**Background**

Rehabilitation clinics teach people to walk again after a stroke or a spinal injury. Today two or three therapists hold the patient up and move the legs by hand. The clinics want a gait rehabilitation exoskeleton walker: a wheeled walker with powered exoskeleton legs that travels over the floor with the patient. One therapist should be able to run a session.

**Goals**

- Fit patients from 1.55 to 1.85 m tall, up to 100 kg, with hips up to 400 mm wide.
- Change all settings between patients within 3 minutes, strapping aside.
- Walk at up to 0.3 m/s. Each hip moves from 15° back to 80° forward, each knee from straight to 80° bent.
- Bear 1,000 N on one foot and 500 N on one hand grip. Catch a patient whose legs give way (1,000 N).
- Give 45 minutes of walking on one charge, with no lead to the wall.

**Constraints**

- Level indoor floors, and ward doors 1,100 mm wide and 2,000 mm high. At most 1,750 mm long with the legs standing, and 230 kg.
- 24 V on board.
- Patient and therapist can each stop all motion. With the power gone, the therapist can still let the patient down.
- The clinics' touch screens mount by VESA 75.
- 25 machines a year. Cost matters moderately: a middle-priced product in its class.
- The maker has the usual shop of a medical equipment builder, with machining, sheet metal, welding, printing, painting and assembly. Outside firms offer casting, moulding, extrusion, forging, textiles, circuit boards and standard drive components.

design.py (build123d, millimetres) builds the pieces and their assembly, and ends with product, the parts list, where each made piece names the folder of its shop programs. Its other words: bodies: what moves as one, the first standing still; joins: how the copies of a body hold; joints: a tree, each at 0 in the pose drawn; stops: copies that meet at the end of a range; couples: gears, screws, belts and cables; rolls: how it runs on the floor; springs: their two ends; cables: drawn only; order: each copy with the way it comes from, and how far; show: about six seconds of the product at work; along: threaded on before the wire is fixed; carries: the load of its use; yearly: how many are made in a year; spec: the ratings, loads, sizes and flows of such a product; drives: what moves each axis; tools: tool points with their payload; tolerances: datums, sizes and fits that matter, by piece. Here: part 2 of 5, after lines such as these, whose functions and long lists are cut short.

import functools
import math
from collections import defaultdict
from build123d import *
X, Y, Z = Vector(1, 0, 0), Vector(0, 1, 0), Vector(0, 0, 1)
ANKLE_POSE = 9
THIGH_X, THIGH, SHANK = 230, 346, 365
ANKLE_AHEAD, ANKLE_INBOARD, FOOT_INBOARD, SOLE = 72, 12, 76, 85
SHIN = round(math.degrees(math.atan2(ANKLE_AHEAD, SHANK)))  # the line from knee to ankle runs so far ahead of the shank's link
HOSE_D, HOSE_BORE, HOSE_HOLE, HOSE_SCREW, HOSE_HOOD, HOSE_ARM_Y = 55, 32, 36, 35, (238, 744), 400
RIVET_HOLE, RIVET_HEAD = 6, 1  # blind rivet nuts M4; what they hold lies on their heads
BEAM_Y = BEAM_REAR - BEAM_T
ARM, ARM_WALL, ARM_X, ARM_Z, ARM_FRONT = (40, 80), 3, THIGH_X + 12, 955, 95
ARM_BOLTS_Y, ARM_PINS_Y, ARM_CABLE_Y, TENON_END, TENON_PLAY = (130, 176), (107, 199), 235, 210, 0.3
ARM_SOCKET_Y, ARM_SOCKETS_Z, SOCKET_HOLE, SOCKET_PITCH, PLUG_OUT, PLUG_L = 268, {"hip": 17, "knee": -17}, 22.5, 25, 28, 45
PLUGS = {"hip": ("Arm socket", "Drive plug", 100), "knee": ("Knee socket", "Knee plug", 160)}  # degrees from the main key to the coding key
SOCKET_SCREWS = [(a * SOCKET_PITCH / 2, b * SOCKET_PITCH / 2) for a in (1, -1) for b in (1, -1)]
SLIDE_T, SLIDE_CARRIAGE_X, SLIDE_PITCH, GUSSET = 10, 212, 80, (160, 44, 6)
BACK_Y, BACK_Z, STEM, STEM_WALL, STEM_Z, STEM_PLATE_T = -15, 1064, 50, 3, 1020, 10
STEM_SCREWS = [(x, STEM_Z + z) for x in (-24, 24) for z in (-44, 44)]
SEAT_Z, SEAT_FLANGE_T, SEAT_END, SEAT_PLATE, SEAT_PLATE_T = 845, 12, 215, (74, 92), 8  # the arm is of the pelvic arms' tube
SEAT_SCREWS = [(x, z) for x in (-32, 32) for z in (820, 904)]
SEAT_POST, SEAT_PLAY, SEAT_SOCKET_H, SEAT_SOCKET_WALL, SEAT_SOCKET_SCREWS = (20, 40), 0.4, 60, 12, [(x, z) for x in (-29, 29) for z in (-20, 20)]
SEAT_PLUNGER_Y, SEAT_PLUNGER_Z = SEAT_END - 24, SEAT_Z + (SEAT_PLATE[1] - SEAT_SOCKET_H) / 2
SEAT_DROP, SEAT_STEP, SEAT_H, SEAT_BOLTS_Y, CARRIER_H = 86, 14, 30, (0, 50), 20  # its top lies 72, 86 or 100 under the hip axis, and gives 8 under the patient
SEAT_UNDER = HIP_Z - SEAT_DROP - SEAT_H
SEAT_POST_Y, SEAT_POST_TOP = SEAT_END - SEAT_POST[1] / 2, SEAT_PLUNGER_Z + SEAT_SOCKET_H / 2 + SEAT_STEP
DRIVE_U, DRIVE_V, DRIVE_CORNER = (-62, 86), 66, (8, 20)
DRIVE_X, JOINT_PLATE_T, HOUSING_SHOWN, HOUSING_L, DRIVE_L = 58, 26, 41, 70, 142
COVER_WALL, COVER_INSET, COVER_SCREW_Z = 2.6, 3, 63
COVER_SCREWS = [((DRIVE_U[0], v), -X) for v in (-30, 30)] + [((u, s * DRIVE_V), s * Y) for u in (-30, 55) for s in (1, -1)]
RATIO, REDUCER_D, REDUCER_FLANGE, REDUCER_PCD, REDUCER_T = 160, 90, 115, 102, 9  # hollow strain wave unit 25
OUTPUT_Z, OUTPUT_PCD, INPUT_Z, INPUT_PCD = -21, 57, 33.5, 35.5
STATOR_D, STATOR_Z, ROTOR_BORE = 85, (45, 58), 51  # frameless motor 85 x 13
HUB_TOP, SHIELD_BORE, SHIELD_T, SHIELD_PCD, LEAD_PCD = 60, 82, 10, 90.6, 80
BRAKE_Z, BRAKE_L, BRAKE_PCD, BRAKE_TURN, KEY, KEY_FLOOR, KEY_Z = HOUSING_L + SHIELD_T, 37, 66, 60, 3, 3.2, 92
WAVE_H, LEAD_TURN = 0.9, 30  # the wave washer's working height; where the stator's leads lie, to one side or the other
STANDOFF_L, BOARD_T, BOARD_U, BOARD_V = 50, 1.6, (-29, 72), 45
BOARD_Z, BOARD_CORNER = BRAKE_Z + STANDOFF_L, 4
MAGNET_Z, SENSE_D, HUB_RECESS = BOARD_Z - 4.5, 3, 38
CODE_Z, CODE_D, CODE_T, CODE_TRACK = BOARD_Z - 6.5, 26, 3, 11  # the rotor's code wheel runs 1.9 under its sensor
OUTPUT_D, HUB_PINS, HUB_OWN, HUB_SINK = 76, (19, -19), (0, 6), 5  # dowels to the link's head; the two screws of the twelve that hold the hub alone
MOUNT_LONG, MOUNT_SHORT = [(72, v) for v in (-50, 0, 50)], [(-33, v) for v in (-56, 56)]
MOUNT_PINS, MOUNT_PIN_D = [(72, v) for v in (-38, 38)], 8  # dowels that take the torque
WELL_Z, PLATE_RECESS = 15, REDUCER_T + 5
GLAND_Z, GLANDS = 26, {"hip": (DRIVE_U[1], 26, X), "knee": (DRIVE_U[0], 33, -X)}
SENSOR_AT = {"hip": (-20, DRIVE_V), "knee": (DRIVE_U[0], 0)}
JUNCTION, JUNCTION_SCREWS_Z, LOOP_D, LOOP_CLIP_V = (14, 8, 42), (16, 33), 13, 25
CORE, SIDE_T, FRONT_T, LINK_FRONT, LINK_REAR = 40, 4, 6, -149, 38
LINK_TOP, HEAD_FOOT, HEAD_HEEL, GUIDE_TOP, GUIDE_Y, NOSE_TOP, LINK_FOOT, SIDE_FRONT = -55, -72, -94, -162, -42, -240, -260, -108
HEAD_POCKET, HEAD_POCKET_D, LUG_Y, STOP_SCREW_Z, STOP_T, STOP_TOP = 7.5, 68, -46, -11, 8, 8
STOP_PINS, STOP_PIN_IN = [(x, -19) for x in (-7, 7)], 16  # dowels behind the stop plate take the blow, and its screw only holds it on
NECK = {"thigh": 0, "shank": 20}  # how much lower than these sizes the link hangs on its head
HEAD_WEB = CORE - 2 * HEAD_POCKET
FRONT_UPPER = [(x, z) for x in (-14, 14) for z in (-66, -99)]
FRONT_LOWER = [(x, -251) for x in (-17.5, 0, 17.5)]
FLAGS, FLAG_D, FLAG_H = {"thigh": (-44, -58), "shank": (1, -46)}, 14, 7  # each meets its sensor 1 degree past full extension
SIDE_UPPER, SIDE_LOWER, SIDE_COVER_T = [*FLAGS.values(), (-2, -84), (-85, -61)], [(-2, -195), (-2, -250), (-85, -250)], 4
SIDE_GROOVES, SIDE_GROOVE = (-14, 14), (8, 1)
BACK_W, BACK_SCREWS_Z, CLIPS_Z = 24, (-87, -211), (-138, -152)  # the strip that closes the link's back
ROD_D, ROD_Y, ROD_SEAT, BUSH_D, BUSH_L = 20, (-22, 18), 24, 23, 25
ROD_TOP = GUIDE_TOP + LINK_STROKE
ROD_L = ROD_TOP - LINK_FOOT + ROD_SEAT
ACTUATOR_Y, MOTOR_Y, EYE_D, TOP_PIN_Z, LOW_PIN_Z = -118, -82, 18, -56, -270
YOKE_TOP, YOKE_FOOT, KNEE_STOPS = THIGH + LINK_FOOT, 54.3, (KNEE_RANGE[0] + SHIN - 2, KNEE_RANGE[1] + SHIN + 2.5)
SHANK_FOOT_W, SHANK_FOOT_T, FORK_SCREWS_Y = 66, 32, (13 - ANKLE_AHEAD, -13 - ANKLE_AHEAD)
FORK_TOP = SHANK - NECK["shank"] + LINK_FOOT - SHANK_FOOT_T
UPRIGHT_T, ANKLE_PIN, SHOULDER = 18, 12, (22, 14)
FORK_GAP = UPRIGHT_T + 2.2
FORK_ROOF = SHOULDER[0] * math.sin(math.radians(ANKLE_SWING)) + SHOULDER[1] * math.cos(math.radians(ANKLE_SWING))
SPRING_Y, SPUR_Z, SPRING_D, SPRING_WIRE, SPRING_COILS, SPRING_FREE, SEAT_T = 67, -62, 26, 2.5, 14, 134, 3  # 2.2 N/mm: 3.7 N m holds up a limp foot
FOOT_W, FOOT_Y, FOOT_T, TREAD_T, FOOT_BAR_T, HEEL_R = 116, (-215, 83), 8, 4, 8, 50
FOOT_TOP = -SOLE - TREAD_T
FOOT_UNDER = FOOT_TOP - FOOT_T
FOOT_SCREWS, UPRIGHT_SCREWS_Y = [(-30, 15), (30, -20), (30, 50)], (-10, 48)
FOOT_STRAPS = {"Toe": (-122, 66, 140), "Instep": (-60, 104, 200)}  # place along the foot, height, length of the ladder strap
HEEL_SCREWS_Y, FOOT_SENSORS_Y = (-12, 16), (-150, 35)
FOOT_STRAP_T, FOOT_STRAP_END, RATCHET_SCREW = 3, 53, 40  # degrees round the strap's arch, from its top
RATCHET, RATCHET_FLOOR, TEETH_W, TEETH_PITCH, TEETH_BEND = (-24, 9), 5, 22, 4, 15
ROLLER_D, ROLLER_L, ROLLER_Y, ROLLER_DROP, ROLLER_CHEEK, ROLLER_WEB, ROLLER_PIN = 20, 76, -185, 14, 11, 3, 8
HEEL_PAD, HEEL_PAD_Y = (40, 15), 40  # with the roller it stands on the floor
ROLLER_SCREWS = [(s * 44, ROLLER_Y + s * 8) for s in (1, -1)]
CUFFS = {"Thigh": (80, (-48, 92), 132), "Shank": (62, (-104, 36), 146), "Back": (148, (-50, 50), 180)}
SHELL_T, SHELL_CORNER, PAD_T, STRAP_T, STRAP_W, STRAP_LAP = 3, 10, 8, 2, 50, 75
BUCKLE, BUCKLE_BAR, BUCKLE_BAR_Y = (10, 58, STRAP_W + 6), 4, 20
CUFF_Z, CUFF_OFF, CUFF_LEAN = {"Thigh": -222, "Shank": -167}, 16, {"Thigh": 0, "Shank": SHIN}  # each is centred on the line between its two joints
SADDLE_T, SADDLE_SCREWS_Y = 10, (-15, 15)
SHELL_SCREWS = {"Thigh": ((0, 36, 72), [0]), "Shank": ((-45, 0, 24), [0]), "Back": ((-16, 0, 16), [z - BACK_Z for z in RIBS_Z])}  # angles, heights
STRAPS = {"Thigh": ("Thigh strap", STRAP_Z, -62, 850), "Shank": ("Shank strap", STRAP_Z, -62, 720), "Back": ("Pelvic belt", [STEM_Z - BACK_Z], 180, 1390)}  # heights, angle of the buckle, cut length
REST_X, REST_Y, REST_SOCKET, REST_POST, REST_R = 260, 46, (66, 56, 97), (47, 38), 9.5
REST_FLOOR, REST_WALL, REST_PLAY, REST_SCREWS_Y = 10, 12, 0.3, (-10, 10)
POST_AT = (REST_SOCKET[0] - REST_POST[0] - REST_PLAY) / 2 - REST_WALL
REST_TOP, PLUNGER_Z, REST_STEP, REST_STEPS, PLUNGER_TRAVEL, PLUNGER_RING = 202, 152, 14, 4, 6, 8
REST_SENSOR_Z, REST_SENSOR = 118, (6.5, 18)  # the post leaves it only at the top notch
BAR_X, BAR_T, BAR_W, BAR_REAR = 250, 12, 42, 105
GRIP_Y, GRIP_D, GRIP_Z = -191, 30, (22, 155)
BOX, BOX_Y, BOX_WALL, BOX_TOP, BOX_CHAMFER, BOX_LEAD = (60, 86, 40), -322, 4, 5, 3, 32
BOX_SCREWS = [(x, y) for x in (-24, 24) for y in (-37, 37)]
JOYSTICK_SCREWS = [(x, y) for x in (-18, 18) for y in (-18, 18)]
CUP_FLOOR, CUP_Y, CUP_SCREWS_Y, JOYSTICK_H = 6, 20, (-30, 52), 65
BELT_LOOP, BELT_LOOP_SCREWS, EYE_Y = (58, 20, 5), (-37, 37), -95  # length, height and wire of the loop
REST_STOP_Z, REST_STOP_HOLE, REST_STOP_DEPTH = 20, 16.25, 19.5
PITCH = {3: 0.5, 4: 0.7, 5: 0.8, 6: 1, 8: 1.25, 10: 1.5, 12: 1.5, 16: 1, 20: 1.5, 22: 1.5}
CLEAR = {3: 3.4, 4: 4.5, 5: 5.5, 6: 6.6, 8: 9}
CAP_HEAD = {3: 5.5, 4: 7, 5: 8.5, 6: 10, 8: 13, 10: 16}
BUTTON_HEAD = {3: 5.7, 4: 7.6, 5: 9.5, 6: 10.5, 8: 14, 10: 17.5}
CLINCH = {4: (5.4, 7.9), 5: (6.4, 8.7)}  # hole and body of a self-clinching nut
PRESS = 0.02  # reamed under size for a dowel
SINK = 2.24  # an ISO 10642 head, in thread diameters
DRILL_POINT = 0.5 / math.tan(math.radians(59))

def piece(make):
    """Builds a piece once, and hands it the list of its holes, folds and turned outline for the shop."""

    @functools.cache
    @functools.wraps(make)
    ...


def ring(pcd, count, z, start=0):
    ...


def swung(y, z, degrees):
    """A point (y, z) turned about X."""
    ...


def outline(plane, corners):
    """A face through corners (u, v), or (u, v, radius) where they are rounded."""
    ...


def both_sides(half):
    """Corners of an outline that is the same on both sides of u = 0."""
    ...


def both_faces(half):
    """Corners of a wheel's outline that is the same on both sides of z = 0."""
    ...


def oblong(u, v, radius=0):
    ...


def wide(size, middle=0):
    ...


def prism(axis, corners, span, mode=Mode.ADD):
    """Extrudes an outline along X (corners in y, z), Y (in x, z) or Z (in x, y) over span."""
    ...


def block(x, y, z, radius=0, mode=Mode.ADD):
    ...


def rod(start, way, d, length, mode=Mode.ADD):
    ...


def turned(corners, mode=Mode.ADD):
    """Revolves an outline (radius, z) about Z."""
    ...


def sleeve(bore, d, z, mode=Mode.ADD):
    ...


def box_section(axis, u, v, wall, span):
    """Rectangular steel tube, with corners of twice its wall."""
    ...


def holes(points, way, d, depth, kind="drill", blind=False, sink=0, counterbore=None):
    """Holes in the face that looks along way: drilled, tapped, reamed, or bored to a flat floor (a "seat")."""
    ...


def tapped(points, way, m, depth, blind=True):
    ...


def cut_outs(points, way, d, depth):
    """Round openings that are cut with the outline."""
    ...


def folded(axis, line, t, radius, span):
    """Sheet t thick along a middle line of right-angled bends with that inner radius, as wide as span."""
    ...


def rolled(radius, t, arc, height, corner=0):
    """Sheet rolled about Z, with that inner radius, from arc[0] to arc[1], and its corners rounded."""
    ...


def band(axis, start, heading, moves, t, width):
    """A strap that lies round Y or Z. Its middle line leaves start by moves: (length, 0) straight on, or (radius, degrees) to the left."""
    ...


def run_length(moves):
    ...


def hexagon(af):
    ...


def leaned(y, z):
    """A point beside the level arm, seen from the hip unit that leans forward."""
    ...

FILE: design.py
@piece
def make_hip_block():
    with BuildPart() as hip:
        high, side = ARM[1] / 2 - 2 * ARM_WALL - TENON_PLAY, ARM[0] / 2 - ARM_WALL - TENON_PLAY
        prism(X, [(20, DRIVE_V), (20, 56), (48, 0, 30), (63, -62), (DRIVE_U[1], -62, 6), (*leaned(DRIVE_U[1], -high), 6.5), (*leaned(TENON_END, -high), 4),
                  (*leaned(TENON_END, high), 4), (*leaned(ARM_FRONT - 8, high), 10), (DRIVE_U[1] - 6, DRIVE_V, 8)], wide(CORE))
        for s in (1, -1):  # the tenon that goes into the arm
            prism(X, [leaned(y, z) for y, z in oblong((ARM_FRONT, TENON_END + 1), wide(ARM[1]))], wide(CORE / 2 - side, s * (CORE / 2 + side) / 2), Mode.SUBTRACT)
        holes([(CORE / 2, u, v) for u, v in MOUNT_LONG], X, CLEAR[8], CORE)
        holes([(CORE / 2, u, v) for u, v in MOUNT_PINS], X, MOUNT_PIN_D + PRESS, CORE, "ream", sink=MOUNT_PIN_D + 1)
        holes([(CORE / 2, *leaned(y, 0)) for y in ARM_BOLTS_Y], X, 8.2, CORE)
        holes([(CORE / 2, *leaned(y, 0)) for y in ARM_PINS_Y], X, MOUNT_PIN_D - PRESS, CORE, "ream")  # reamed together with the arm
        tapped([(0, REST_Y + y, DRIVE_V) for y in REST_SCREWS_Y], Z, 8, 13)
    return hip.part


@piece
def make_back_stem():
    with BuildPart() as stem:
        span = BACK_Y + CUFFS["Back"][0] + SHELL_T + STRAP_T + 5, BEAM_Y - STEM_PLATE_T
        prism(Y, oblong(wide(STEM), wide(STEM), STEM_WALL), span)
        prism(Y, oblong(wide(STEM - 2 * STEM_WALL), wide(STEM - 2 * STEM_WALL)), span, Mode.SUBTRACT)
    return stem.part


@piece
def make_stem_flange():
    with BuildPart() as flange:
        prism(Y, oblong(wide(74), wide(114), 8), (-STEM_PLATE_T, 0))
        cut_outs([(x, 0, z - STEM_Z) for x, z in STEM_SCREWS], Y, CLEAR[8], STEM_PLATE_T)
    return flange.part


@piece
def make_seat_arm():
    with BuildPart() as arm:
        box_section(Y, wide(ARM[0]), wide(ARM[1]), ARM_WALL, (SEAT_END + SEAT_PLATE_T, BEAM_Y - SEAT_FLANGE_T))
    return arm.part


@piece
def make_seat_flange():
    with BuildPart() as flange:
        (x, low), (_, high) = SEAT_SCREWS[-2:]
        prism(Y, both_sides([(26, -SEAT_PLATE[1] / 2, 5), (x + 10, low - SEAT_Z - 6, 8), (x + 10, high - SEAT_Z + 7, 8), (9, ARM[1] / 2 + GUSSET[1] + 6, 5)]), (-SEAT_FLANGE_T, 0))
        prism(Y, oblong(wide(26), wide(62), 8), (-SEAT_FLANGE_T, 0), Mode.SUBTRACT)  # vents the arm
        holes([(x, -SEAT_FLANGE_T, z - SEAT_Z) for x, z in SEAT_SCREWS], -Y, CLEAR[8], SEAT_FLANGE_T)
    return flange.part


@piece
def make_seat_plate():  # closes the arm, and is the back wall of the saddle's socket
    with BuildPart() as plate:
        w, h = SEAT_PLATE
        prism(Y, both_sides([(26, -h / 2, 5), (w / 2, -12, 10), (w / 2, h / 2, 5)]), (0, SEAT_PLATE_T))
        holes([(x, SEAT_PLATE_T, z + SEAT_PLUNGER_Z - SEAT_Z) for x, z in SEAT_SOCKET_SCREWS], Y, CLEAR[6], SEAT_PLATE_T)
    return plate.part


@piece
def make_seat_socket():
    with BuildPart() as socket:
        w, depth = (size + SEAT_PLAY for size in SEAT_POST)
        block(wide(w + 2 * SEAT_SOCKET_WALL), (-depth - SEAT_SOCKET_WALL, 0), wide(SEAT_SOCKET_H))
        block(wide(SEAT_PLATE[0]), (-SEAT_SOCKET_WALL, 0), wide(SEAT_SOCKET_H))
        block(wide(w), (-depth, 0), wide(SEAT_SOCKET_H), mode=Mode.SUBTRACT)
        tapped([(x, 0, z) for x, z in SEAT_SOCKET_SCREWS], Y, 6, SEAT_SOCKET_WALL, blind=False)
        tapped([(w / 2 + SEAT_SOCKET_WALL, SEAT_PLUNGER_Y - SEAT_END, 0)], X, 12, SEAT_SOCKET_WALL, blind=False)  # M12 x 1.5 index plunger
    return socket.part


@piece
def make_seat_carrier():  # unwelded, 42 MPa at most; its heel and the washer on its post end its travel
    with BuildPart() as carrier:
        t, depth = SEAT_POST
        low, heel, neck = SEAT_UNDER - CARRIER_H, SEAT_Z - SEAT_PLATE[1] / 2 - SEAT_STEP, SEAT_PLUNGER_Z - SEAT_SOCKET_H / 2 - SEAT_STEP - 10
        prism(X, [(-30, SEAT_UNDER), (-30, SEAT_UNDER - 8, 3), (-14, low, 10), (SEAT_END + SEAT_PLATE_T, low, 3), (SEAT_END + SEAT_PLATE_T, heel), (SEAT_END, heel),
                  (SEAT_END, SEAT_POST_TOP, 2), (SEAT_END - depth, SEAT_POST_TOP, 2), (SEAT_END - depth, neck, 10), (125, neck, 40), (90, SEAT_UNDER, 25)], wide(t))
        holes([(0, y, low) for y in SEAT_BOLTS_Y], -Z, CLEAR[8], CARRIER_H)
        holes([(t / 2, SEAT_PLUNGER_Y, SEAT_PLUNGER_Z + k * SEAT_STEP) for k in (-1, 0, 1)], X, 6.6, 8, blind=True, sink=9)
        tapped([(0, SEAT_POST_Y, SEAT_POST_TOP)], Z, 8, 16)
    return carrier.part


# ---------------------------------------------------------------- joint drive, four times


def drive_outline(inset=0):
    (u0, u1), (du, dv) = (DRIVE_U[0] + inset, DRIVE_U[1] - inset), DRIVE_CORNER
    v = DRIVE_V - inset
    half = [(u0, v - dv, 4), (u0 + du, v, 4), (u1 - du, v, 4), (u1, v - dv, 4)]
    return both_faces(half)


def cover_outline(inset=0):
    half = [(-59.5 + inset, 14, 12), (-52 + inset, 52.5 - inset, 6 - inset), (76 - inset, 52.5 - inset, 6 - inset), (83.5 - inset, 14, 12)]
    return both_faces(half)


@piece
def make_drive_housing(joint):
    with BuildPart() as housing:
        prism(Z, drive_outline(), (0, HOUSING_SHOWN))
        prism(Z, drive_outline(COVER_INSET), (HOUSING_SHOWN, HOUSING_L))
        for s in (1, -1):  # wells for the cables
            prism(Z, [(-56, s * 22, 6.5), (-56, s * 52, 6.5), (-37, s * 52, 6.5), (-43, s * 22, 6.4)], (WELL_Z, HOUSING_L), Mode.SUBTRACT)
            block((54, 79), wide(29, s * 26), (WELL_Z, HOUSING_L), 6.5, Mode.SUBTRACT)
            prism(Z, [(4, s * 59, 6.5), (50, s * 59, 6.5), (50, s * 17, 6.5), (32, s * 38, 40)], (WELL_Z, HOUSING_L), Mode.SUBTRACT)  # to save weight
        holes([(0, 0, 0)], -Z, SHIELD_BORE, HOUSING_L, "seat")
        holes([(0, 0, 0)], -Z, STATOR_D + 0.05, STATOR_Z[1], "seat", blind=True)
        holes([(0, 0, 0)], -Z, REDUCER_D + 0.02, 29, "seat", blind=True, sink=REDUCER_D + 1.5)
        holes([(u, v, 0) for u, v in MOUNT_PINS], -Z, MOUNT_PIN_D + PRESS, 13, "seat", blind=True, sink=MOUNT_PIN_D + 1)
        tapped(ring(REDUCER_PCD, 12, 0), -Z, 4, 8.5)
        tapped([(u, v, 0) for u, v in MOUNT_LONG], -Z, 8, 16)
        tapped([(u, v, 0) for u, v in MOUNT_SHORT], -Z, 6, 13)
        tapped(ring(SHIELD_PCD, 3, HOUSING_L, 60), Z, 3, 7)
        for (u, v), way in COVER_SCREWS:
            tapped([Vector(u, v, COVER_SCREW_Z) - way * COVER_INSET], way, 3, 6)
        if joint == "hip":
            for s in (1, -1):
                tapped([(SENSOR_AT[joint][0], s * DRIVE_V, z) for z in JUNCTION_SCREWS_Z], s * Y, 3, 6)
        u, v, way = GLANDS[joint]
        tapped([(u, s * v, GLAND_Z) for s in (1, -1)], way, 20, 9, blind=False)  # M20 x 1.5 cable glands
    return housing.part


@piece
def make_joint_plate():
    with BuildPart() as plate:
        prism(Z, drive_outline(), (-JOINT_PLATE_T, 0))
        cut_outs([(0, 0, 0)], Z, REDUCER_D + 3, JOINT_PLATE_T)
        cut_outs([(0, 0, 0)], Z, REDUCER_FLANGE + 0.2, PLATE_RECESS)
        holes([(u, v, -JOINT_PLATE_T) for u, v in MOUNT_LONG], -Z, CLEAR[8], JOINT_PLATE_T)
        holes([(u, v, -JOINT_PLATE_T) for u, v in MOUNT_PINS], -Z, MOUNT_PIN_D - PRESS, JOINT_PLATE_T, "ream", sink=MOUNT_PIN_D + 1)
        holes([(u, v, -JOINT_PLATE_T) for u, v in MOUNT_SHORT], -Z, CLEAR[6], JOINT_PLATE_T, counterbore=(11, 7))
        for s in (1, -1):
            tapped([(SENSOR_AT["hip"][0], s * DRIVE_V, -JOINT_PLATE_T + 6)], s * Y, 3, 6)
            tapped([(DRIVE_U[1], s * LOOP_CLIP_V, -JOINT_PLATE_T / 2)], X, 4, 7)  # for the clip of the knee's cable
        tapped([(*SENSOR_AT["knee"], -JOINT_PLATE_T + 6)], -X, 3, 6)
    return plate.part


@piece
def make_rotor_shaft():
    with BuildPart() as shaft:
        seat, end = ROTOR_BORE / 2 - 0.015, CODE_Z + CODE_T
        turned([(6, INPUT_Z - 3), (13.98, INPUT_Z - 3), (14.48, INPUT_Z - 2.5), (14.48, INPUT_Z), (27.5, INPUT_Z), (27.5, STATOR_Z[0] - 1), (seat, STATOR_Z[0] - 1),
                (seat, HUB_TOP - 0.5), (seat - 0.5, HUB_TOP), (7.5, HUB_TOP), (7.5, HOUSING_L), (6.005, HOUSING_L), (6.005, HOUSING_L + 6.5), (5.5, HOUSING_L + 7),
                (4.99, HOUSING_L + 7), (4.99, end - 0.4), (4.59, end), (3.5, end), (3.5, CODE_Z - 3), (2.5, CODE_Z - 3 - 2 * DRILL_POINT),
                (2.5, HUB_TOP - 5 + 7 * DRILL_POINT), (6, HUB_TOP - 5)])
        holes(ring(INPUT_PCD, 6, INPUT_Z), -Z, CLEAR[3], HUB_TOP - INPUT_Z)
        prism(X, oblong(wide(KEY), wide(10, KEY_Z), KEY / 2 - 0.01), (KEY_FLOOR, 6), Mode.SUBTRACT)  # keyway, DIN 6885
    return shaft.part


@piece
def make_end_shield():
    with BuildPart() as shield:
        r, low, floor = SHIELD_BORE / 2 - 0.02, HOUSING_L - 3, HOUSING_L + 6 + WAVE_H
        turned([(r - 0.5, low), (r, low + 0.5), (r, HOUSING_L), (48.5, HOUSING_L), (48.5, BRAKE_Z - 0.5), (48, BRAKE_Z), (9, BRAKE_Z),
                (9, floor), (12.015, floor), (12.015, low + 0.5), (12.5, low)])  # a 6901 slides in this seat, against a wave washer
        holes(ring(SHIELD_PCD, 3, BRAKE_Z, 60), Z, CLEAR[3], SHIELD_T)
        tapped(ring(SHIELD_PCD, 3, BRAKE_Z), Z, 3, SHIELD_T, blind=False)
        tapped(ring(BRAKE_PCD, 3, BRAKE_Z, BRAKE_TURN), Z, 4, SHIELD_T + 3, blind=False)
        holes([p for s in (1, -1) for p in ring(LEAD_PCD, 1, BRAKE_Z, s * LEAD_TURN)], Z, 12, SHIELD_T + 3)  # for the stator's leads
    return shield.part


def output_screws(z, own):
    """The two places on the reducer's output where the hub is screwed on alone, or the ten that also hold the link."""
    return [p for k, p in enumerate(ring(OUTPUT_PCD, 12, z)) if (k in HUB_OWN) == own]


@piece
def make_output_hub():
    with BuildPart() as hub:
        r, low, out, rim = HEAD_POCKET_D / 2 - 0.05, HEAD_WEB / 2 - DRIVE_X, OUTPUT_D / 2, OUTPUT_Z + 2  # the rim centres it on the reducer's output
        turned([(0, low), (r - 0.5, low), (r, low + 0.5), (r, low + HEAD_POCKET + 1), (out, low + HEAD_POCKET + 1), (out, OUTPUT_Z - 5), (out + 1.5, OUTPUT_Z - 3.5), (out + 1.5, rim),
                (out + 0.32, rim), (out + 0.02, rim - 0.3), (out + 0.02, OUTPUT_Z), (HUB_RECESS / 2, OUTPUT_Z), (HUB_RECESS / 2, OUTPUT_Z - 2), (0, OUTPUT_Z - 2)])
        holes(output_screws(low, False), -Z, CLEAR[4], OUTPUT_Z - low)
        holes(output_screws(low, True), -Z, CLEAR[4], OUTPUT_Z - low, counterbore=(8, HUB_SINK))
        holes([(0, v, low) for v in HUB_PINS], -Z, 6 - PRESS, 12, "ream", blind=True, sink=7)
        holes([(0, 0, OUTPUT_Z - 2)], Z, SENSE_D + 0.05, OUTPUT_Z - 2 - low)
    return hub.part


@piece
def make_sense_rod():  # carries the output's magnet through the hollow shaft
    with BuildPart() as sense:
        rod((0, 0, MAGNET_Z), -Z, SENSE_D, MAGNET_Z - OUTPUT_Z + 20)
    return sense.part


@piece
def make_drive_cover():
    with BuildPart() as cover:
        prism(Z, drive_outline(-1), (HOUSING_SHOWN, HOUSING_SHOWN + 10))
        prism(Z, drive_outline(), (HOUSING_SHOWN + 10, HOUSING_L + 3.5))
        chamfer(cover.faces().sort_by(Axis.Z)[-1].edges(), 1.5)
        prism(Z, cover_outline(), (HOUSING_L + 3.5, DRIVE_L))
        fillet(cover.faces().sort_by(Axis.Z)[-1].edges(), 4)
        prism(Z, drive_outline(COVER_INSET - 0.25), (HOUSING_SHOWN, HOUSING_L + 0.7), Mode.SUBTRACT)
        prism(Z, cover_outline(COVER_WALL), (HOUSING_L, DRIVE_L - 3), Mode.SUBTRACT)
        for (u, v), way in COVER_SCREWS:
            cut_outs([(u, v, COVER_SCREW_Z)], way, 3.6, COVER_INSET)
    return cover.part


@piece
def make_joint_board():  # its parts face the brake
    with BuildPart() as board:
        block(BOARD_U, wide(2 * BOARD_V), (0, BOARD_T), BOARD_CORNER)
        cut_outs(ring(SHIELD_PCD, 3, BOARD_T), Z, 3.2, BOARD_T)
    return board.part


# ---------------------------------------------------------------- thigh and shank, four times


@piece
def make_link_head(link):
    with BuildPart() as head:
        crown, neck = Vector(LINK_REAR, 0).rotate(Axis.Z, 139), NECK[link]
        body = [(LINK_REAR, HEAD_HEEL), (GUIDE_Y, HEAD_HEEL, 3), (GUIDE_Y, HEAD_FOOT, 6.5), (LINK_FRONT + 11, HEAD_FOOT, 6.5), (LINK_FRONT + 11, -108), (LINK_FRONT, -108), (LINK_FRONT, LINK_TOP), (-105, -40, 30), (LUG_Y, -33, 6.5)]
        prism(X, [(0, 0), (LINK_REAR, 0), *[(y, z - neck, *r) for y, z, *r in body], (LUG_Y, 5), (crown.X, crown.Y)], wide(CORE))
        rod((-CORE / 2, 0, 0), X, 2 * LINK_REAR, CORE)
        for s in (1, -1):
            cut_outs([(s * CORE / 2, 0, 0)], s * X, HEAD_POCKET_D, HEAD_POCKET)
            tapped([(s * CORE / 2, y, z - neck) for y, z in SIDE_UPPER], s * X, 5, 10)
        holes([(HEAD_WEB / 2, p.X, p.Y) for p in output_screws(0, False)], X, CLEAR[4], HEAD_WEB)
        holes([(HEAD_WEB / 2, 0, z) for z in HUB_PINS], X, 6 + PRESS, HEAD_WEB, "ream")
        holes([(0, y, HEAD_HEEL - neck) for y in ROD_Y], -Z, 25, ROD_TOP + 3 - HEAD_HEEL, blind=True)  # room for the rods' ends
        holes([(0, ACTUATOR_Y, HEAD_FOOT - neck)], -Z, EYE_D + 0.5, 32)
        holes([(CORE / 2, ACTUATOR_Y, TOP_PIN_Z - neck)], X, 6 - PRESS, CORE, "ream")
        tapped([(x, LINK_FRONT, z - neck) for x, z in FRONT_UPPER if z > HEAD_FOOT], -Y, 5, 11.5)
        tapped([(x, LINK_FRONT, z - neck) for x, z in FRONT_UPPER if z < HEAD_FOOT], -Y, 5, 11, blind=False)
        tapped([(0, LUG_Y, STOP_SCREW_Z)], -Y, 6, 10)
        holes([(x, LUG_Y, z) for x, z in STOP_PINS], -Y, 6 - PRESS, STOP_PIN_IN, "ream", blind=True)
        tapped([(0, LINK_REAR, BACK_SCREWS_Z[0] - neck)], Y, 4, 8, blind=False)
    return head.part


@piece
def make_stop_plate():
    with BuildPart() as stop:
        prism(Y, oblong(wide(CORE), (-25, STOP_TOP), 2), (LUG_Y - STOP_T, LUG_Y))
        holes([(0, LUG_Y - STOP_T, STOP_SCREW_Z)], -Y, CLEAR[6], STOP_T)
        holes([(x, LUG_Y, z) for x, z in STOP_PINS], Y, 6.2, 4.5, blind=True)
    return stop.part


def cuff_centre(name):
    """Where a cuff's middle lies, in y and z of its link."""
    return (CUFF_Z[name] - NECK[name.lower()]) * math.tan(math.radians(CUFF_LEAN[name])), CUFF_Z[name]


def saddle_screws(name):
    y, z = cuff_centre(name)
    return [(y + dy, z + dz) for along in SADDLE_SCREWS_Y for dy, dz in [swung(along, 0, -CUFF_LEAN[name])]]


@piece
def make_side_plate():
    with BuildPart() as plate:
        prism(X, [(LINK_REAR, -39, 6), (LINK_REAR, LINK_FOOT, 3), (SIDE_FRONT + 1, LINK_FOOT, 3), (SIDE_FRONT + 1, -48, 6), (LUG_Y, -39, 30)], wide(SIDE_T))
        cut_outs([(SIDE_T / 2, y, z) for y, z in SIDE_UPPER + SIDE_LOWER + saddle_screws("Thigh") + saddle_screws("Shank")], X, CLEAR[5], SIDE_T)
    return plate.part


@piece
def make_side_cover():  # over the outer plate's unused holes
    with BuildPart() as cover:
        (_, top), (_, low) = SIDE_LOWER[:2]
        height = top - low + 16
        prism(X, oblong(wide(52), wide(height), 4), wide(SIDE_COVER_T))
        for along in SIDE_GROOVES:  # they leave three upright ribs
            block(wide(2 * SIDE_GROOVE[1], SIDE_COVER_T / 2), wide(SIDE_GROOVE[0], along), wide(height), mode=Mode.SUBTRACT)
        holes([(SIDE_COVER_T / 2, 0, z) for z in wide(top - low)], X, CLEAR[5], SIDE_COVER_T)
    return cover.part


@piece
def make_limit_flag():
    with BuildPart() as flag:
        rod((0, 0, 0), Z, FLAG_D, FLAG_H)
        holes([(0, 0, FLAG_H)], Z, CLEAR[5], FLAG_H, sink=SINK * 5)
    return flag.part


@piece
def make_back_strip():  # leaves a slot on each side for the cables, too narrow for a finger
    with BuildPart() as strip:
        prism(Y, oblong(wide(BACK_W), (BACK_SCREWS_Z[1] - 10, BACK_SCREWS_Z[0] + 7), 4), (LINK_REAR, LINK_REAR + SIDE_T))
        holes([(0, LINK_REAR + SIDE_T, z) for z in BACK_SCREWS_Z], Y, CLEAR[4], SIDE_T, sink=SINK * 4)
        tapped([(0, LINK_REAR + SIDE_T, z) for z in CLIPS_Z], Y, 4, SIDE_T, blind=False)
    return strip.part


@piece
def make_front_plate():
    with BuildPart() as plate:
        prism(Y, oblong(wide(CORE + 2 * SIDE_T), (LINK_FOOT, LINK_TOP), 2), (LINK_FRONT - FRONT_T, LINK_FRONT))
        holes([(x, LINK_FRONT - FRONT_T, z) for x, z in FRONT_UPPER + FRONT_LOWER], -Y, CLEAR[5], FRONT_T, sink=SINK * 5)
    return plate.part

@piece
def make_guide_block():
    with BuildPart() as guide:
        prism(X, [(LINK_REAR, LINK_FOOT), (LINK_REAR, GUIDE_TOP), (GUIDE_Y, GUIDE_TOP, 3), (GUIDE_Y, NOSE_TOP, 6.5), (LINK_FRONT, NOSE_TOP), (LINK_FRONT, LINK_FOOT)], wide(CORE))
        block(wide(CORE + 2 * SIDE_T), (LINK_FRONT, SIDE_FRONT), (LINK_FOOT, NOSE_TOP))
        holes([(0, y, LINK_FOOT) for y in ROD_Y], -Z, BUSH_D, GUIDE_TOP - LINK_FOOT, "seat", sink=BUSH_D + 1)
        holes([(0, ACTUATOR_Y, LINK_FOOT)], -Z, 29, NOSE_TOP - LINK_FOOT, "seat")
        for s in (1, -1):
            tapped([(s * CORE / 2, y, z) for y, z in SIDE_LOWER], s * X, 5, 10)
            holes([(s * CORE / 2, y, z) for name in CUFF_Z for y, z in saddle_screws(name) if y > GUIDE_Y], s * X, 11, 3.5, "seat", blind=True)  # for the saddle screws' heads
        tapped([(0, LINK_REAR, BACK_SCREWS_Z[1])], Y, 4, 9, blind=False)
        tapped([(x, LINK_FRONT, z) for x, z in FRONT_LOWER], -Y, 5, 11)
    return guide.part


@piece
def make_guide_rod():
    with BuildPart() as guide:
        r = ROD_D / 2
        turned([(0, -ROD_L), (r - 0.5, -ROD_L), (r, 0.5 - ROD_L), (r, -2), (r - 0.7, 0), (0, 0)])  # a lead-in for the bushes' liners
        tapped([(0, 0, 0)], Z, 8, 16)
        tapped([(0, 0, -ROD_L)], -Z, 8, 16)
    return guide.part


def rod_seats(top, floor):
    """The lower end of a telescopic link: seats for both rods, and the eye of the actuator with its pin."""
    holes([(0, y, top) for y in ROD_Y], Z, ROD_D + 0.02, ROD_SEAT, "seat", blind=True, sink=ROD_D + 1)
    holes([(0, y, floor) for y in ROD_Y], -Z, CLEAR[8], top - ROD_SEAT - floor, sink=SINK * 8)
    holes([(CORE / 2, ACTUATOR_Y, top + LOW_PIN_Z - LINK_FOOT)], X, 6 - PRESS, CORE, "ream")


@piece
def make_knee_yoke():
    with BuildPart() as yoke:
        nose = [swung(y, STOP_TOP, KNEE_STOPS[0]) for y in (0.5 - DRIVE_V, LUG_Y + 0.5)]  # meets the stop plate
        prism(X, [(DRIVE_V, YOKE_TOP, 4), (-135, YOKE_TOP, 3), (-135, YOKE_TOP - 20, 6), (nose[0][0], YOKE_TOP - 20, 6.5), *nose, (-38, YOKE_FOOT, 6.5), (DRIVE_V, YOKE_FOOT)], wide(CORE))
        prism(X, [swung(y, z, KNEE_STOPS[1]) for y, z in oblong((0, LINK_REAR), (-THIGH / 3, -LINK_REAR / 2))], wide(CORE), Mode.SUBTRACT)  # meets the back of the shank's head
        holes([(CORE / 2, v, u) for u, v in MOUNT_LONG], X, CLEAR[8], CORE)
        holes([(CORE / 2, v, u) for u, v in MOUNT_PINS], X, MOUNT_PIN_D + PRESS, CORE, "ream", sink=MOUNT_PIN_D + 1)
        holes([(0, ACTUATOR_Y, YOKE_TOP)], Z, EYE_D + 0.5, 20)
        rod_seats(YOKE_TOP, YOKE_FOOT)
    return yoke.part


@piece
def make_shank_foot():
    with BuildPart() as foot:
        w, low = SHANK_FOOT_W / 2, LINK_FOOT - SHANK_FOOT_T
        prism(Z, both_sides([(CORE / 2, -135, 5), (CORE / 2, -106, 10), (w, -92, 10), (w, LINK_REAR, 8)]), (low, LINK_FOOT))
        holes([(0, ACTUATOR_Y, LINK_FOOT)], Z, EYE_D + 0.5, SHANK_FOOT_T)
        rod_seats(LINK_FOOT, low)
        holes([(s * ANKLE_INBOARD, y, LINK_FOOT) for s in (1, -1) for y in FORK_SCREWS_Y], Z, CLEAR[8], SHANK_FOOT_T, counterbore=(14, 9))
        holes([(s * ANKLE_INBOARD, SPRING_Y - ANKLE_AHEAD, low) for s in (1, -1)], -Z, 8, 11, "seat", blind=True, sink=9)
    return foot.part


# ---------------------------------------------------------------- ankle and foot


@piece
def make_ankle_fork():
    with BuildPart() as fork:
        prism(X, both_sides([(25, FORK_TOP), (25, 10, 20), (12, -18, 14)]), wide(CORE))
        block(wide(FORK_GAP), wide(60), (-20, FORK_ROOF), mode=Mode.SUBTRACT)
        holes([(CORE / 2, 0, 0)], X, ANKLE_PIN + 2, CORE, "ream", sink=ANKLE_PIN + 3)
        tapped([(0, y + ANKLE_AHEAD, FORK_TOP) for y in FORK_SCREWS_Y], Z, 8, 15)
    return fork.part


def spur(y=SPRING_Y, z=0):
    """A point over the spur that carries the spring; the spur lies level when the foot is square to the shin."""
    return swung(y, SPUR_Z + z, SHIN)


@piece
def make_ankle_upright():
    with BuildPart() as upright:
        a, b = SHOULDER
        eye = [(*swung(y, z, SHIN), *r) for y, z, *r in ((a, -10, 10), (a, b), (0, 19, 20), (-a, b), (-a, -10, 10))]
        prism(X, [*eye, (-16, -28, 10), (-16, FOOT_UNDER + 22, 10), (-34, FOOT_UNDER + 16, 3), (-34, FOOT_UNDER), (SPRING_Y + 14, FOOT_UNDER),
                  (*spur(SPRING_Y + 14), 1.5), (*spur(4), 10), (16, -22, 10)], wide(UPRIGHT_T))
        holes([(UPRIGHT_T / 2, 0, 0)], X, ANKLE_PIN - 1.5 * PRESS, UPRIGHT_T, "ream", sink=ANKLE_PIN + 1)
        holes([(0, *spur())], Z.rotate(Axis.X, SHIN), 8, 11, blind=True, sink=9)
        tapped([(0, y, FOOT_UNDER) for y in UPRIGHT_SCREWS_Y], -Z, 8, 14)
    return upright.part


@piece
def make_spring_seat():
    with BuildPart() as seat:
        r = SPRING_D / 2 - SPRING_WIRE - 0.5
        turned([(0, -10), (3.5, -10), (3.98, -9.5), (3.98, 0), (SPRING_D / 2, 0), (SPRING_D / 2, SEAT_T), (r, SEAT_T), (r, SEAT_T + 4), (r - 3, SEAT_T + 16), (0, SEAT_T + 16)])
    return seat.part


def spring_ends():
    """Where the ankle spring bears, seen from the fork."""
    return Vector(0, SPRING_Y, FORK_TOP - SEAT_T), Vector(0, *spur(z=SEAT_T)).rotate(Axis.X, -ANKLE_POSE)


@piece
def make_ankle_spring():
    with BuildPart() as spring:
        upper, lower = spring_ends()
        sleeve(SPRING_D - 2 * SPRING_WIRE, SPRING_D, (0, round((upper - lower).length - 0.7, 1)))
    return spring.part


@piece
def make_foot_bar():  # turned over for the right foot
    with BuildPart() as bar:
        x = FOOT_INBOARD + UPRIGHT_T / 2 + 3
        prism(Z, [(-44, -2, 10), (20, -34, 15), (x, -34, 5), (x, SPRING_Y + 14, 5), (20, SPRING_Y + 14, 15), (-44, 32, 10)], wide(FOOT_BAR_T))
        holes([(x, y, FOOT_BAR_T / 2) for x, y in FOOT_SCREWS], Z, CLEAR[6], FOOT_BAR_T)
        cut_outs([(FOOT_INBOARD, y, FOOT_BAR_T / 2) for y in UPRIGHT_SCREWS_Y], Z, CLEAR[8], FOOT_BAR_T)
        tapped([(0, HEEL_PAD_Y, FOOT_BAR_T / 2)], Z, 8, FOOT_BAR_T, blind=False)
    return bar.part


def foot_outline(inset=0):
    return both_sides([(FOOT_W / 2 - inset, FOOT_Y[0] + inset, 32 - inset), (FOOT_W / 2 - inset, FOOT_Y[1] - inset, HEEL_R - inset)])


@piece
def make_footplate():
    with BuildPart() as plate:
        prism(Z, foot_outline(), (FOOT_UNDER, FOOT_TOP))
        tapped([(s * x, y, FOOT_TOP) for x, y in FOOT_SCREWS for s in (1, -1)], Z, 6, FOOT_T, blind=False)
        holes([(x, y, FOOT_TOP) for x, y in ROLLER_SCREWS], Z, CLEAR[4], FOOT_T, sink=SINK * 4)
        holes([(0, -50, FOOT_TOP)], Z, 6, FOOT_T)  # leads of the force sensors
        for s in (1, -1):
            tapped([(s * FOOT_W / 2, y, FOOT_UNDER + FOOT_T / 2) for y in (*HEEL_SCREWS_Y, *(y for y, *_ in FOOT_STRAPS.values()))], s * X, 4, 9)
    return plate.part


@piece
def make_tread():
    with BuildPart() as tread:
        prism(Z, foot_outline(), (FOOT_TOP, -SOLE))
    return tread.part


@piece
def make_heel_cup():
    with BuildPart() as cup:
        x, rear = FOOT_W / 2 + 1, FOOT_Y[1] + 1
        folded(Z, both_sides([(-x, HEEL_SCREWS_Y[0] - 12), (-x, rear)]), 2, HEEL_R, (FOOT_UNDER, -32))
        prism(X, [(HEEL_SCREWS_Y[0] - 12, -70), (HEEL_SCREWS_Y[1] + 12, -32), (HEEL_SCREWS_Y[0] - 12, -32)], wide(FOOT_W + 4), Mode.SUBTRACT)
        for s in (1, -1):
            cut_outs([(s * (x + 1), y, FOOT_UNDER + FOOT_T / 2) for y in HEEL_SCREWS_Y], s * X, CLEAR[4], 2)
    return cup.part


def arch_z(name):
    """The height about which a foot strap is bent."""
    return FOOT_STRAPS[name][1] - SOLE - FOOT_STRAP_T / 2 - HEEL_R


def ratchet_place(name):
    """On the outer bend of a foot strap, with its screw along z."""
    return Pos(FOOT_W / 2 - HEEL_R, 0, arch_z(name)) * Rot(0, RATCHET_SCREW, 0) * Pos(0, 0, HEEL_R)


@piece
def make_foot_strap(name):  # the padded half: it is screwed to the inner edge, and swings open with its ratchet
    with BuildPart() as strap:
        t, low, bend = FOOT_STRAP_T, FOOT_UNDER - 4, HEEL_R + FOOT_STRAP_T / 2
        band(Y, (-(FOOT_W + t) / 2, low), 90, [(arch_z(name) - low, 0), (bend, -90), (FOOT_W - 2 * HEEL_R, 0), (bend, -FOOT_STRAP_END)], t, STRAP_W)
        cut_outs([(-FOOT_W / 2, 0, FOOT_UNDER + FOOT_T / 2)], X, CLEAR[4], t)
        cut_outs([(ratchet_place(name) * Pos(0, 0, t)).position], Z.rotate(Axis.Y, RATCHET_SCREW), CLEAR[4], 2 * t)
    return strap.part


@piece
def make_ladder_strap(name):  # the toothed half, from the outer edge: it lets the hoop out, or draws it in, by 20 in height
    with BuildPart() as strap:
        t, low, slant = FOOT_STRAP_T, FOOT_UNDER - 4, math.radians(RATCHET_SCREW)
        top = 2 * t + RATCHET_FLOOR + 0.1
        corner = arch_z(name) + (HEEL_R + top - t / 2 - (HEEL_R + t / 2) * math.sin(slant)) / math.cos(slant)
        moves = [(corner - low - TEETH_BEND * math.tan(math.pi / 4 - slant / 2), 0), (TEETH_BEND, 90 - RATCHET_SCREW)]
        tail = FOOT_STRAPS[name][2] - run_length(moves)
        band(Y, ((FOOT_W + t) / 2, low), 90, moves + [(tail, 0)], t, TEETH_W)
        cut_outs([(FOOT_W / 2 + t, 0, FOOT_UNDER + FOOT_T / 2)], X, CLEAR[4], t)
        with Locations([ratchet_place(name) * Pos(RATCHET[1] - TEETH_PITCH * k, 0, top) for k in range(1, int(tail / TEETH_PITCH) - 1)]):
            Box(TEETH_PITCH / 2, TEETH_W - 5, 2, mode=Mode.SUBTRACT)
    return strap.part


@piece
def make_roller_bracket():
    with BuildPart() as bracket:
        half = ROLLER_L / 2 + 0.5
        block(wide(2 * (half + ROLLER_CHEEK)), wide(28), (-ROLLER_DROP - 7, 0), 2)
        block(wide(2 * half), wide(28), (-ROLLER_DROP - 7, -ROLLER_WEB), mode=Mode.SUBTRACT)
        for s in (1, -1):
            holes([(s * (half + ROLLER_CHEEK), 0, -ROLLER_DROP)], s * X, ROLLER_PIN - PRESS, ROLLER_CHEEK, "ream")
        tapped([(x, y - ROLLER_Y, 0) for x, y in ROLLER_SCREWS], Z, 4, 9.5)
    return bracket.part


# ---------------------------------------------------------------- cuffs and back support; what carries them lies along +x


def cradle(name, corners, t):
    """A plate that fits the outside of a shell, tapped in its edge for the shell's screws."""
    r = CUFFS[name][0] + SHELL_T
    prism(Z, [(0, 0), *corners], wide(t))
    cut_outs([(0, 0, t / 2)], Z, 2 * r, t)
    for angle in SHELL_SCREWS[name][0]:
        way = X.rotate(Axis.Z, angle)
        tapped([way * (r - 0.05)], -way, 4, 10.5)


@piece
def make_saddle(name):
    with BuildPart() as saddle:
        face = CUFFS[name][0] + SHELL_T + CUFF_OFF
        cradle(name, {"Thigh": [(face - 35, -36), (face, -36, 4), (face, 44, 30), (66, 86, 40), (24, 102, 6), (12, 100)],
                      "Shank": [(44, -70), (60, -70, 6), (face, -40, 20), (face, 38, 4), (face - 35, 38)]}[name], SADDLE_T)
        tapped([(face, y, 0) for y in SADDLE_SCREWS_Y], X, 5, 10)
    return saddle.part


@piece
def make_back_rib():
    with BuildPart() as rib:
        r = CUFFS["Back"][0] + SHELL_T
        cradle("Back", both_faces([(r - 15, 56), (r + 12, 56, 8), (r + 55, STEM / 2 - 6, 5)]), STEM_PLATE_T)
    return rib.part


def shell_screws(name):
    """Where each countersunk head lies inside a shell, and the way it looks."""
    r = math.sqrt(CUFFS[name][0] ** 2 - (SINK * 2 + 0.1) ** 2)
    return [(way * r + Z * z, -way) for angle in SHELL_SCREWS[name][0] for way in [X.rotate(Axis.Z, angle)] for z in SHELL_SCREWS[name][1]]


@piece
def make_shell(name):
    with BuildPart() as shell:
        r, arc, height = CUFFS[name]
        rolled(r, SHELL_T, arc, height, SHELL_CORNER)
        for p, way in shell_screws(name):
            holes([p], way, CLEAR[4], SHELL_T + 0.5, sink=SINK * 4)
    return shell.part


@piece
def make_pad(name):
    with BuildPart() as pad:
        r, arc, height = CUFFS[name]
        rolled(r - PAD_T, PAD_T, (arc[0] - 3, arc[1] + 3), height + 10, SHELL_CORNER - 2)
    return pad.part


@piece
def make_strap(name):  # a lap, box-stitched round one bar of the buckle; one turn; and a tail back round the other bar, laid down on hook-and-loop
    with BuildPart() as strap:
        _, _, buckle, length = STRAPS[name]
        shell, eye = CUFFS[name][0] + SHELL_T, (BUCKLE_BAR + STRAP_T) / 2
        inner, outer, bar = shell + STRAP_T / 2, shell + 1.5 * STRAP_T + 0.5, Vector(shell + BUCKLE[0] / 2, BUCKLE_BAR_Y)
        under, over = (math.sqrt(bar.length**2 - r**2) for r in (inner + eye, outer - eye))  # the straights from a bar to the turn, and back onto it
        leaves, lands = (math.degrees(math.atan2(bar.Y, bar.X) + math.asin(run / bar.length)) for run in (under, over))
        lap, round_bar = math.degrees((STRAP_LAP - over) / outer), (eye, leaves - lands - 180)
        moves = [(outer, -lap), (over, 0), round_bar, (under, 0), (inner, 360 - 2 * leaves), (under, 0), round_bar, (over, 0)]
        start = buckle + lands + lap
        band(Z, tuple(X.rotate(Axis.Z, start) * outer), start - 90, moves + [(outer, -math.degrees((length - run_length(moves)) / outer))], STRAP_T, STRAP_W)
    return strap.part


# ---------------------------------------------------------------- armrests


@piece
def make_rest_socket():
    with BuildPart() as socket:
        w, depth, height = REST_SOCKET
        block(wide(w), wide(depth), (0, height), 3)
        block(wide(REST_POST[0] + REST_PLAY, POST_AT), wide(REST_POST[1] + REST_PLAY), (REST_FLOOR, height), REST_R, Mode.SUBTRACT)
        holes([(ARM_X - REST_X, y, 0) for y in REST_SCREWS_Y], -Z, CLEAR[8], REST_FLOOR)
        tapped([(w / 2, 0, PLUNGER_Z - DRIVE_V)], X, 12, REST_WALL, blind=False)  # M12 x 1.5 index plunger
        tapped([(-w / 2, 0, height / 2 + z) for z in BELT_LOOP_SCREWS], -X, 4, w - REST_WALL - REST_POST[0] - REST_PLAY, blind=False)
        holes([(POST_AT, depth / 2, REST_SENSOR_Z - DRIVE_V)], Y, REST_SENSOR[0] + 0.1, depth)  # the sensor goes into the wall that looks rearward
    return socket.part


@piece
def make_rest_post():
    with BuildPart() as post:
        block(wide(REST_POST[0], POST_AT), wide(REST_POST[1]), (DRIVE_V + REST_FLOOR + 8, REST_TOP), REST_R)
        holes([(POST_AT + REST_POST[0] / 2, 0, PLUNGER_Z - REST_STEP * k) for k in range(REST_STEPS)], X, 6.6, 8, blind=True, sink=9)
        tapped([(BAR_X - REST_X, y, REST_TOP) for y in REST_SCREWS_Y], Z, 6, 16)
    return post.part


@piece
def make_rest_bar():
    with BuildPart() as bar:
        front, rear = wide(BOX[1], BOX_Y)
        prism(Z, both_sides([(BOX[0] / 2, front, 5), (BOX[0] / 2, rear, 5), (BAR_W / 2, rear + 6, 5), (BAR_W / 2, BAR_REAR, 10)]), (0, BAR_T))
        holes([(0, REST_Y + y, BAR_T) for y in REST_SCREWS_Y], Z, CLEAR[6], BAR_T, sink=SINK * 6)
        tapped([(0, y, BAR_T) for y in (EYE_Y, *(CUP_Y + y for y in CUP_SCREWS_Y))], Z, 4, BAR_T, blind=False)
        holes([(0, GRIP_Y, BAR_T)], Z, CLEAR[8], BAR_T)
        holes([(x, BOX_Y + y, BAR_T) for x, y in BOX_SCREWS], Z, CLEAR[3], BAR_T)
        tapped([(0, BOX_Y + BOX_LEAD, 0)], -Z, 12, BAR_T, blind=False)  # M12 x 1.5 cable gland
    return bar.part


def cup_loft(inset):
    rows = [(inset and CUP_FLOOR, 34, -55, 72), (16, 49, -88, 86), (36, 57, -104, 94), (62 + inset, 59, -108, 97)]
    return [outline(Plane.XY.offset(z), oblong(wide(2 * (w - inset)), (front + inset, rear - inset), w - inset - 6)) for z, w, front, rear in rows]


@piece
def make_elbow_cup():
    with BuildPart() as cup:
        loft(cup_loft(0))
        loft(cup_loft(4), mode=Mode.SUBTRACT)
        prism(X, [(-120, 22), (-50, 44, 80), (40, 46, 120), (110, 60), (110, 80), (-120, 80)], wide(140), Mode.SUBTRACT)
        holes([(0, y, CUP_FLOOR) for y in CUP_SCREWS_Y], Z, CLEAR[4], CUP_FLOOR, sink=SINK * 4)
    return cup.part


@piece
def make_elbow_pad():
    with BuildPart() as pad:
        block(wide(56), (-49, 66), (CUP_FLOOR, CUP_FLOOR + PAD_T), 23)
    return pad.part


@piece
def make_grip_stem():
    with BuildPart() as stem:
        turned([(0, 0), (11.5, 0), (12, 0.5), (12, GRIP_Z[0]), (11, GRIP_Z[0]), (11, 88), (10, 89), (0, 89)])
        tapped([(0, 0, 0)], -Z, 8, 18)
    return stem.part


@piece
def make_joystick_box():
    with BuildPart() as box:
        w, length, height = BOX
        block(wide(w), wide(length), (0, height), 5)
        chamfer(box.faces().sort_by(Axis.Z)[-1].edges(), BOX_CHAMFER)
        prism(Z, both_sides([(17, -length / 2 + BOX_WALL, 6.5), (w / 2 - BOX_WALL, -26, 10), (w / 2 - BOX_WALL, 26, 10), (17, length / 2 - BOX_WALL, 6.5)]), (0, height - BOX_TOP), Mode.SUBTRACT)
        cut_outs([(0, 0, height)], Z, 33, BOX_TOP)
        tapped([(x, y, 0) for x, y in BOX_SCREWS], -Z, 3, 8)
        tapped([(x, y, height) for x, y in JOYSTICK_SCREWS], Z, 3, BOX_TOP, blind=False)
        holes([(0, length / 2, REST_STOP_Z)], Y, REST_STOP_HOLE, BOX_WALL)  # the stop button, before the patient's knuckles
    return box.part


# ---------------------------------------------------------------- standard parts


@piece
def make_screw(kind, m, length):
    """Its head bears on z = 0; the shank points to -z."""
    with BuildPart() as screw:
        r, tip = m / 2, 0.6 * PITCH[m]
        shank = [(0, -length), (r - tip, -length), (r, tip - length)]
        top = {"Cap": m, "Button": 0.55 * m, "Sunk": 0, "Hexagon": 0.65 * m, "Set": 0}[kind]
        head = {"Cap": [(r, 0), (CAP_HEAD[m] / 2, 0), (CAP_HEAD[m] / 2, 0.9 * m), (CAP_HEAD[m] / 2 - 0.1 * m, m)],
                "Button": [(r, 0), (BUTTON_HEAD[m] / 2, 0), (BUTTON_HEAD[m] / 2, 0.1 * m), (0.75 * m, 0.35 * m), (0.42 * m, top)],
                "Sunk": [(r, r - SINK * r), (SINK * r, 0)], "Hexagon": [(r, 0)], "Set": [(r, 0)]}[kind]
        turned(shank + head + [(0, head[-1][1])])
        if kind == "Hexagon":
            prism(Z, hexagon(CAP_HEAD[m]), (0, top))
        else:
            prism(Z, hexagon((0.8 if kind == "Cap" else 0.5 if kind == "Set" else 0.62) * m), (top - 0.4 * m, top), Mode.SUBTRACT)
    return screw.part


@piece
def make_nut(m, af, height):
    with BuildPart() as nut:
        prism(Z, hexagon(af), (0, height))
        cut_outs([(0, 0, height)], Z, m, height)
    return nut.part


@piece
def make_ring(bore, d, length):
    """A washer, bush, bearing ring or magnet that stands on z = 0."""
    with BuildPart() as part:
        sleeve(bore, d, (0, length))
    return part.part


@piece
def make_dowel(d, length):
    with BuildPart() as dowel:
        turned([(0, 0), (0.4 * d, 0), (d / 2, 0.1 * d), (d / 2, length - 0.1 * d), (0.4 * d, length), (0, length)])
    return dowel.part


@piece
def make_flanged_bush(bore, flange):
    with BuildPart() as bush:
        r = bore / 2
        turned([(r + 0.025, -8), (r + 1, -8), (r + 1, 0), (flange / 2, 0), (flange / 2, 1), (r + 0.025, 1)])
    return bush.part


@piece
def make_key(width, length):
    with BuildPart() as key:  # DIN 6885 A
        prism(X, oblong(wide(width), wide(length), width / 2 - 0.01), (0, width))
    return key.part


@piece
def make_wave_washer():
    with BuildPart() as washer:
        wave = (WAVE_H - 0.25) / 2
        rims = [Edge.make_spline([p + Z * wave * math.cos(math.radians(30 * k)) for k, p in enumerate(ring(d, 36, wave))], periodic=True) for d in (17.2, 24)]
        extrude(Face.make_surface_from_curves(*rims), 0.25, dir=Z)
    return washer.part


@piece
def make_standoff():
    with BuildPart() as standoff:
        prism(Z, hexagon(5.5), (0, STANDOFF_L))
        rod((0, 0, 0), -Z, 3, 6)
        cut_outs([(0, 0, STANDOFF_L)], Z, 3, 7)
    return standoff.part


@piece
def make_clinch_nut(m):
    with BuildPart() as nut:
        shank, body = (d / 2 for d in CLINCH[m])
        turned([(m / 2, -0.9), (shank, -0.9), (shank, 0), (body, 0), (body, 2), (m / 2, 2)])
    return nut.part


@piece
def make_rivet_nut():  # as set, without the collar that folds behind the wall
    with BuildPart() as nut:
        r = RIVET_HOLE / 2
        turned([(2, -8.7), (r - 0.4, -8.7), (r, -8.3), (r, 0), (4.5, 0), (4.5, RIVET_HEAD), (2.35, RIVET_HEAD), (2.35, -4.2), (2, -4.2)])
    return nut.part


def clip_reach(d):
    """Where a P-clip holds its cable, from the foot of its screw."""
    return Vector(d / 2 + 8, 0, d / 2 + 1.2)


@piece
def make_clip(d):
    with BuildPart() as clip:
        loop = clip_reach(d)
        block((-5, loop.X), wide(10), (0, 2.4))
        rod(loop - 5 * Y, Y, d + 2.4, 10)
        cut_outs([loop + 5 * Y], Y, d, 10)
        cut_outs([(0, 0, 2.4)], Z, 4.4, 2.4)
    return clip.part


@piece
def make_grommet(hole, wall):
    with BuildPart() as grommet:
        r = hole / 2
        turned([(r - 3, 1.5), (r + 2.5, 1.5), (r + 2.5, 0), (r, 0), (r, -wall), (r + 1, -wall), (r + 1, -wall - 1.5), (r - 3, -wall - 1.5)])
    return grommet.part


@piece
def make_blanking_plug():
    with BuildPart() as plug:
        r = HOSE_HOLE / 2
        turned([(0, 1.5), (r + 2.5, 1.5), (r + 2.5, 0), (r, 0), (r, -ARM_WALL), (r + 1, -ARM_WALL), (r + 1, -ARM_WALL - 1.5), (r - 2, -ARM_WALL - 1.5), (r - 2, 0), (0, 0)])
    return plug.part


@piece
def make_small_gland():
    with BuildPart() as gland:
        turned([(0, -8), (6, -8), (6, 17), (7.5, 17), (6, 22), (0, 22)])
        for z in ((0, 3.5), (5.5, 17)):
            prism(Z, hexagon(15), z)
        cut_outs([(0, 0, 22)], Z, 5.2, 30)
    return gland.part


@piece
def make_gland():
    with BuildPart() as gland:
        turned([(0, -8), (10, -8), (10, 0), (12, 0), (12, 23), (8.5, 27), (0, 27)])
        for z in ((0, 6.5), (9, 18)):
            prism(Z, hexagon(25), z)
        cut_outs([(0, 0, 27)], Z, 15.4, 35)
    return gland.part


# ---------------------------------------------------------------- bought units of the joints


@piece
def make_reducer_housing():
    with BuildPart() as housing:
        r, flange = REDUCER_D / 2, REDUCER_FLANGE / 2
        turned([(18, -2), (38.45, -2), (38.45, OUTPUT_Z + 2.5), (r, OUTPUT_Z + 2.5), (r, -REDUCER_T), (flange, -REDUCER_T), (flange, 0), (r, 0), (r, 26.7), (r - 0.8, 27.5), (18, 27.5)])
        cut_outs(ring(REDUCER_PCD, 12, 0), Z, CLEAR[4], REDUCER_T)
    return housing.part


@piece
def make_reducer_output():
    with BuildPart() as output:
        sleeve(36, OUTPUT_D, (OUTPUT_Z, -2.3))
        cut_outs(ring(OUTPUT_PCD, 12, OUTPUT_Z), -Z, 4, 6)
    return output.part


@piece
def make_reducer_input():
    with BuildPart() as shaft:
        turned([(14.5, OUTPUT_Z - 1), (17.5, OUTPUT_Z - 1), (17.5, 27.9), (21, 27.9), (21, INPUT_Z), (14.5, INPUT_Z)])
        cut_outs(ring(INPUT_PCD, 6, INPUT_Z), Z, 3, 4.5)
    return shaft.part


@piece
def make_stator():
    with BuildPart() as stator:
        sleeve(63, STATOR_D, STATOR_Z)
        turned(oblong((32.5, STATOR_D / 2 - 2.2), (STATOR_Z[0] - 5.5, STATOR_Z[1] + 5.5), 2))
    return stator.part


@piece
def make_brake_body():
    with BuildPart() as body:
        turned([(9.5, 0), (38, 0), (38, 5), (29.5, 5), (29.5, 10.5), (38, 10.5), (38, BRAKE_L - 0.8), (37.2, BRAKE_L), (9.5, BRAKE_L), (9.5, 10.5), (29, 10.5), (29, 5), (9.5, 5)])
        for p in ring(BRAKE_PCD, 3, 0, BRAKE_TURN):
            rod(p, Z, 7, 12)
        cut_outs(ring(BRAKE_PCD, 3, BRAKE_L, BRAKE_TURN), Z, 4.3, BRAKE_L)
    return body.part


@piece
def make_brake_disc():
    with BuildPart() as disc:
        turned([(5, 5), (9, 5), (9, 5.15), (28.5, 5.15), (28.5, 10.35), (9, 10.35), (9, 19), (5, 19)])
        block((0, 6.4), wide(3), (5, 19), mode=Mode.SUBTRACT)
    return disc.part


@piece
def make_limit_sensor():
    with BuildPart() as sensor:
        block((-5, 15), wide(13), (0, 8), 1.5)
        rod((10, 0, 8), Z, 4, 1.5)
        cut_outs([(0, 0, 8)], Z, CLEAR[3], 8)
    return sensor.part


@piece
def make_junction():
    with BuildPart() as junction:
        w, t, length = JUNCTION
        block((-2, length - 2), wide(w), (0, t), 2)
        cut_outs([(x, 0, t) for x in JUNCTION_SCREWS_Z], Z, CLEAR[3], t)
    return junction.part


def plug_keys(joint, width, reach, z, mode=Mode.ADD):
    """The main key, and the coding key that keeps the other joint's plug out."""
    for angle in (0, PLUGS[joint][2]):
        prism(Z, [tuple(Vector(p).rotate(Axis.Z, angle))[:2] for p in oblong(wide(width), (-reach, -10))], z, mode)


@piece
def make_arm_socket(joint):
    with BuildPart() as socket:
        block(wide(SOCKET_PITCH + 7), wide(SOCKET_PITCH + 7), (0, 3), 3)
        rod((0, 0, -30), Z, 22, 47)
        plug_keys(joint, 3, 12, (3, 17))
        cut_outs([(x, y, 3) for x, y in SOCKET_SCREWS], Z, CLEAR[3], 3)
    return socket.part


@piece
def make_drive_plug(joint):  # its cable leaves along +x
    with BuildPart() as plug:
        turned([(11.05, 7), (14, 7), (14, 19), (12, 19), (12, PLUG_OUT + 12, 6), (0, PLUG_OUT + 12), (0, 17), (11.05, 17)])
        rod((0, 0, PLUG_OUT), X, 20, PLUG_L)
        plug_keys(joint, 3.2, 12.2, (7, 17), Mode.SUBTRACT)
        cut_outs([(PLUG_L, 0, PLUG_OUT)], X, LOOP_D + 0.2, 20)
    return plug.part
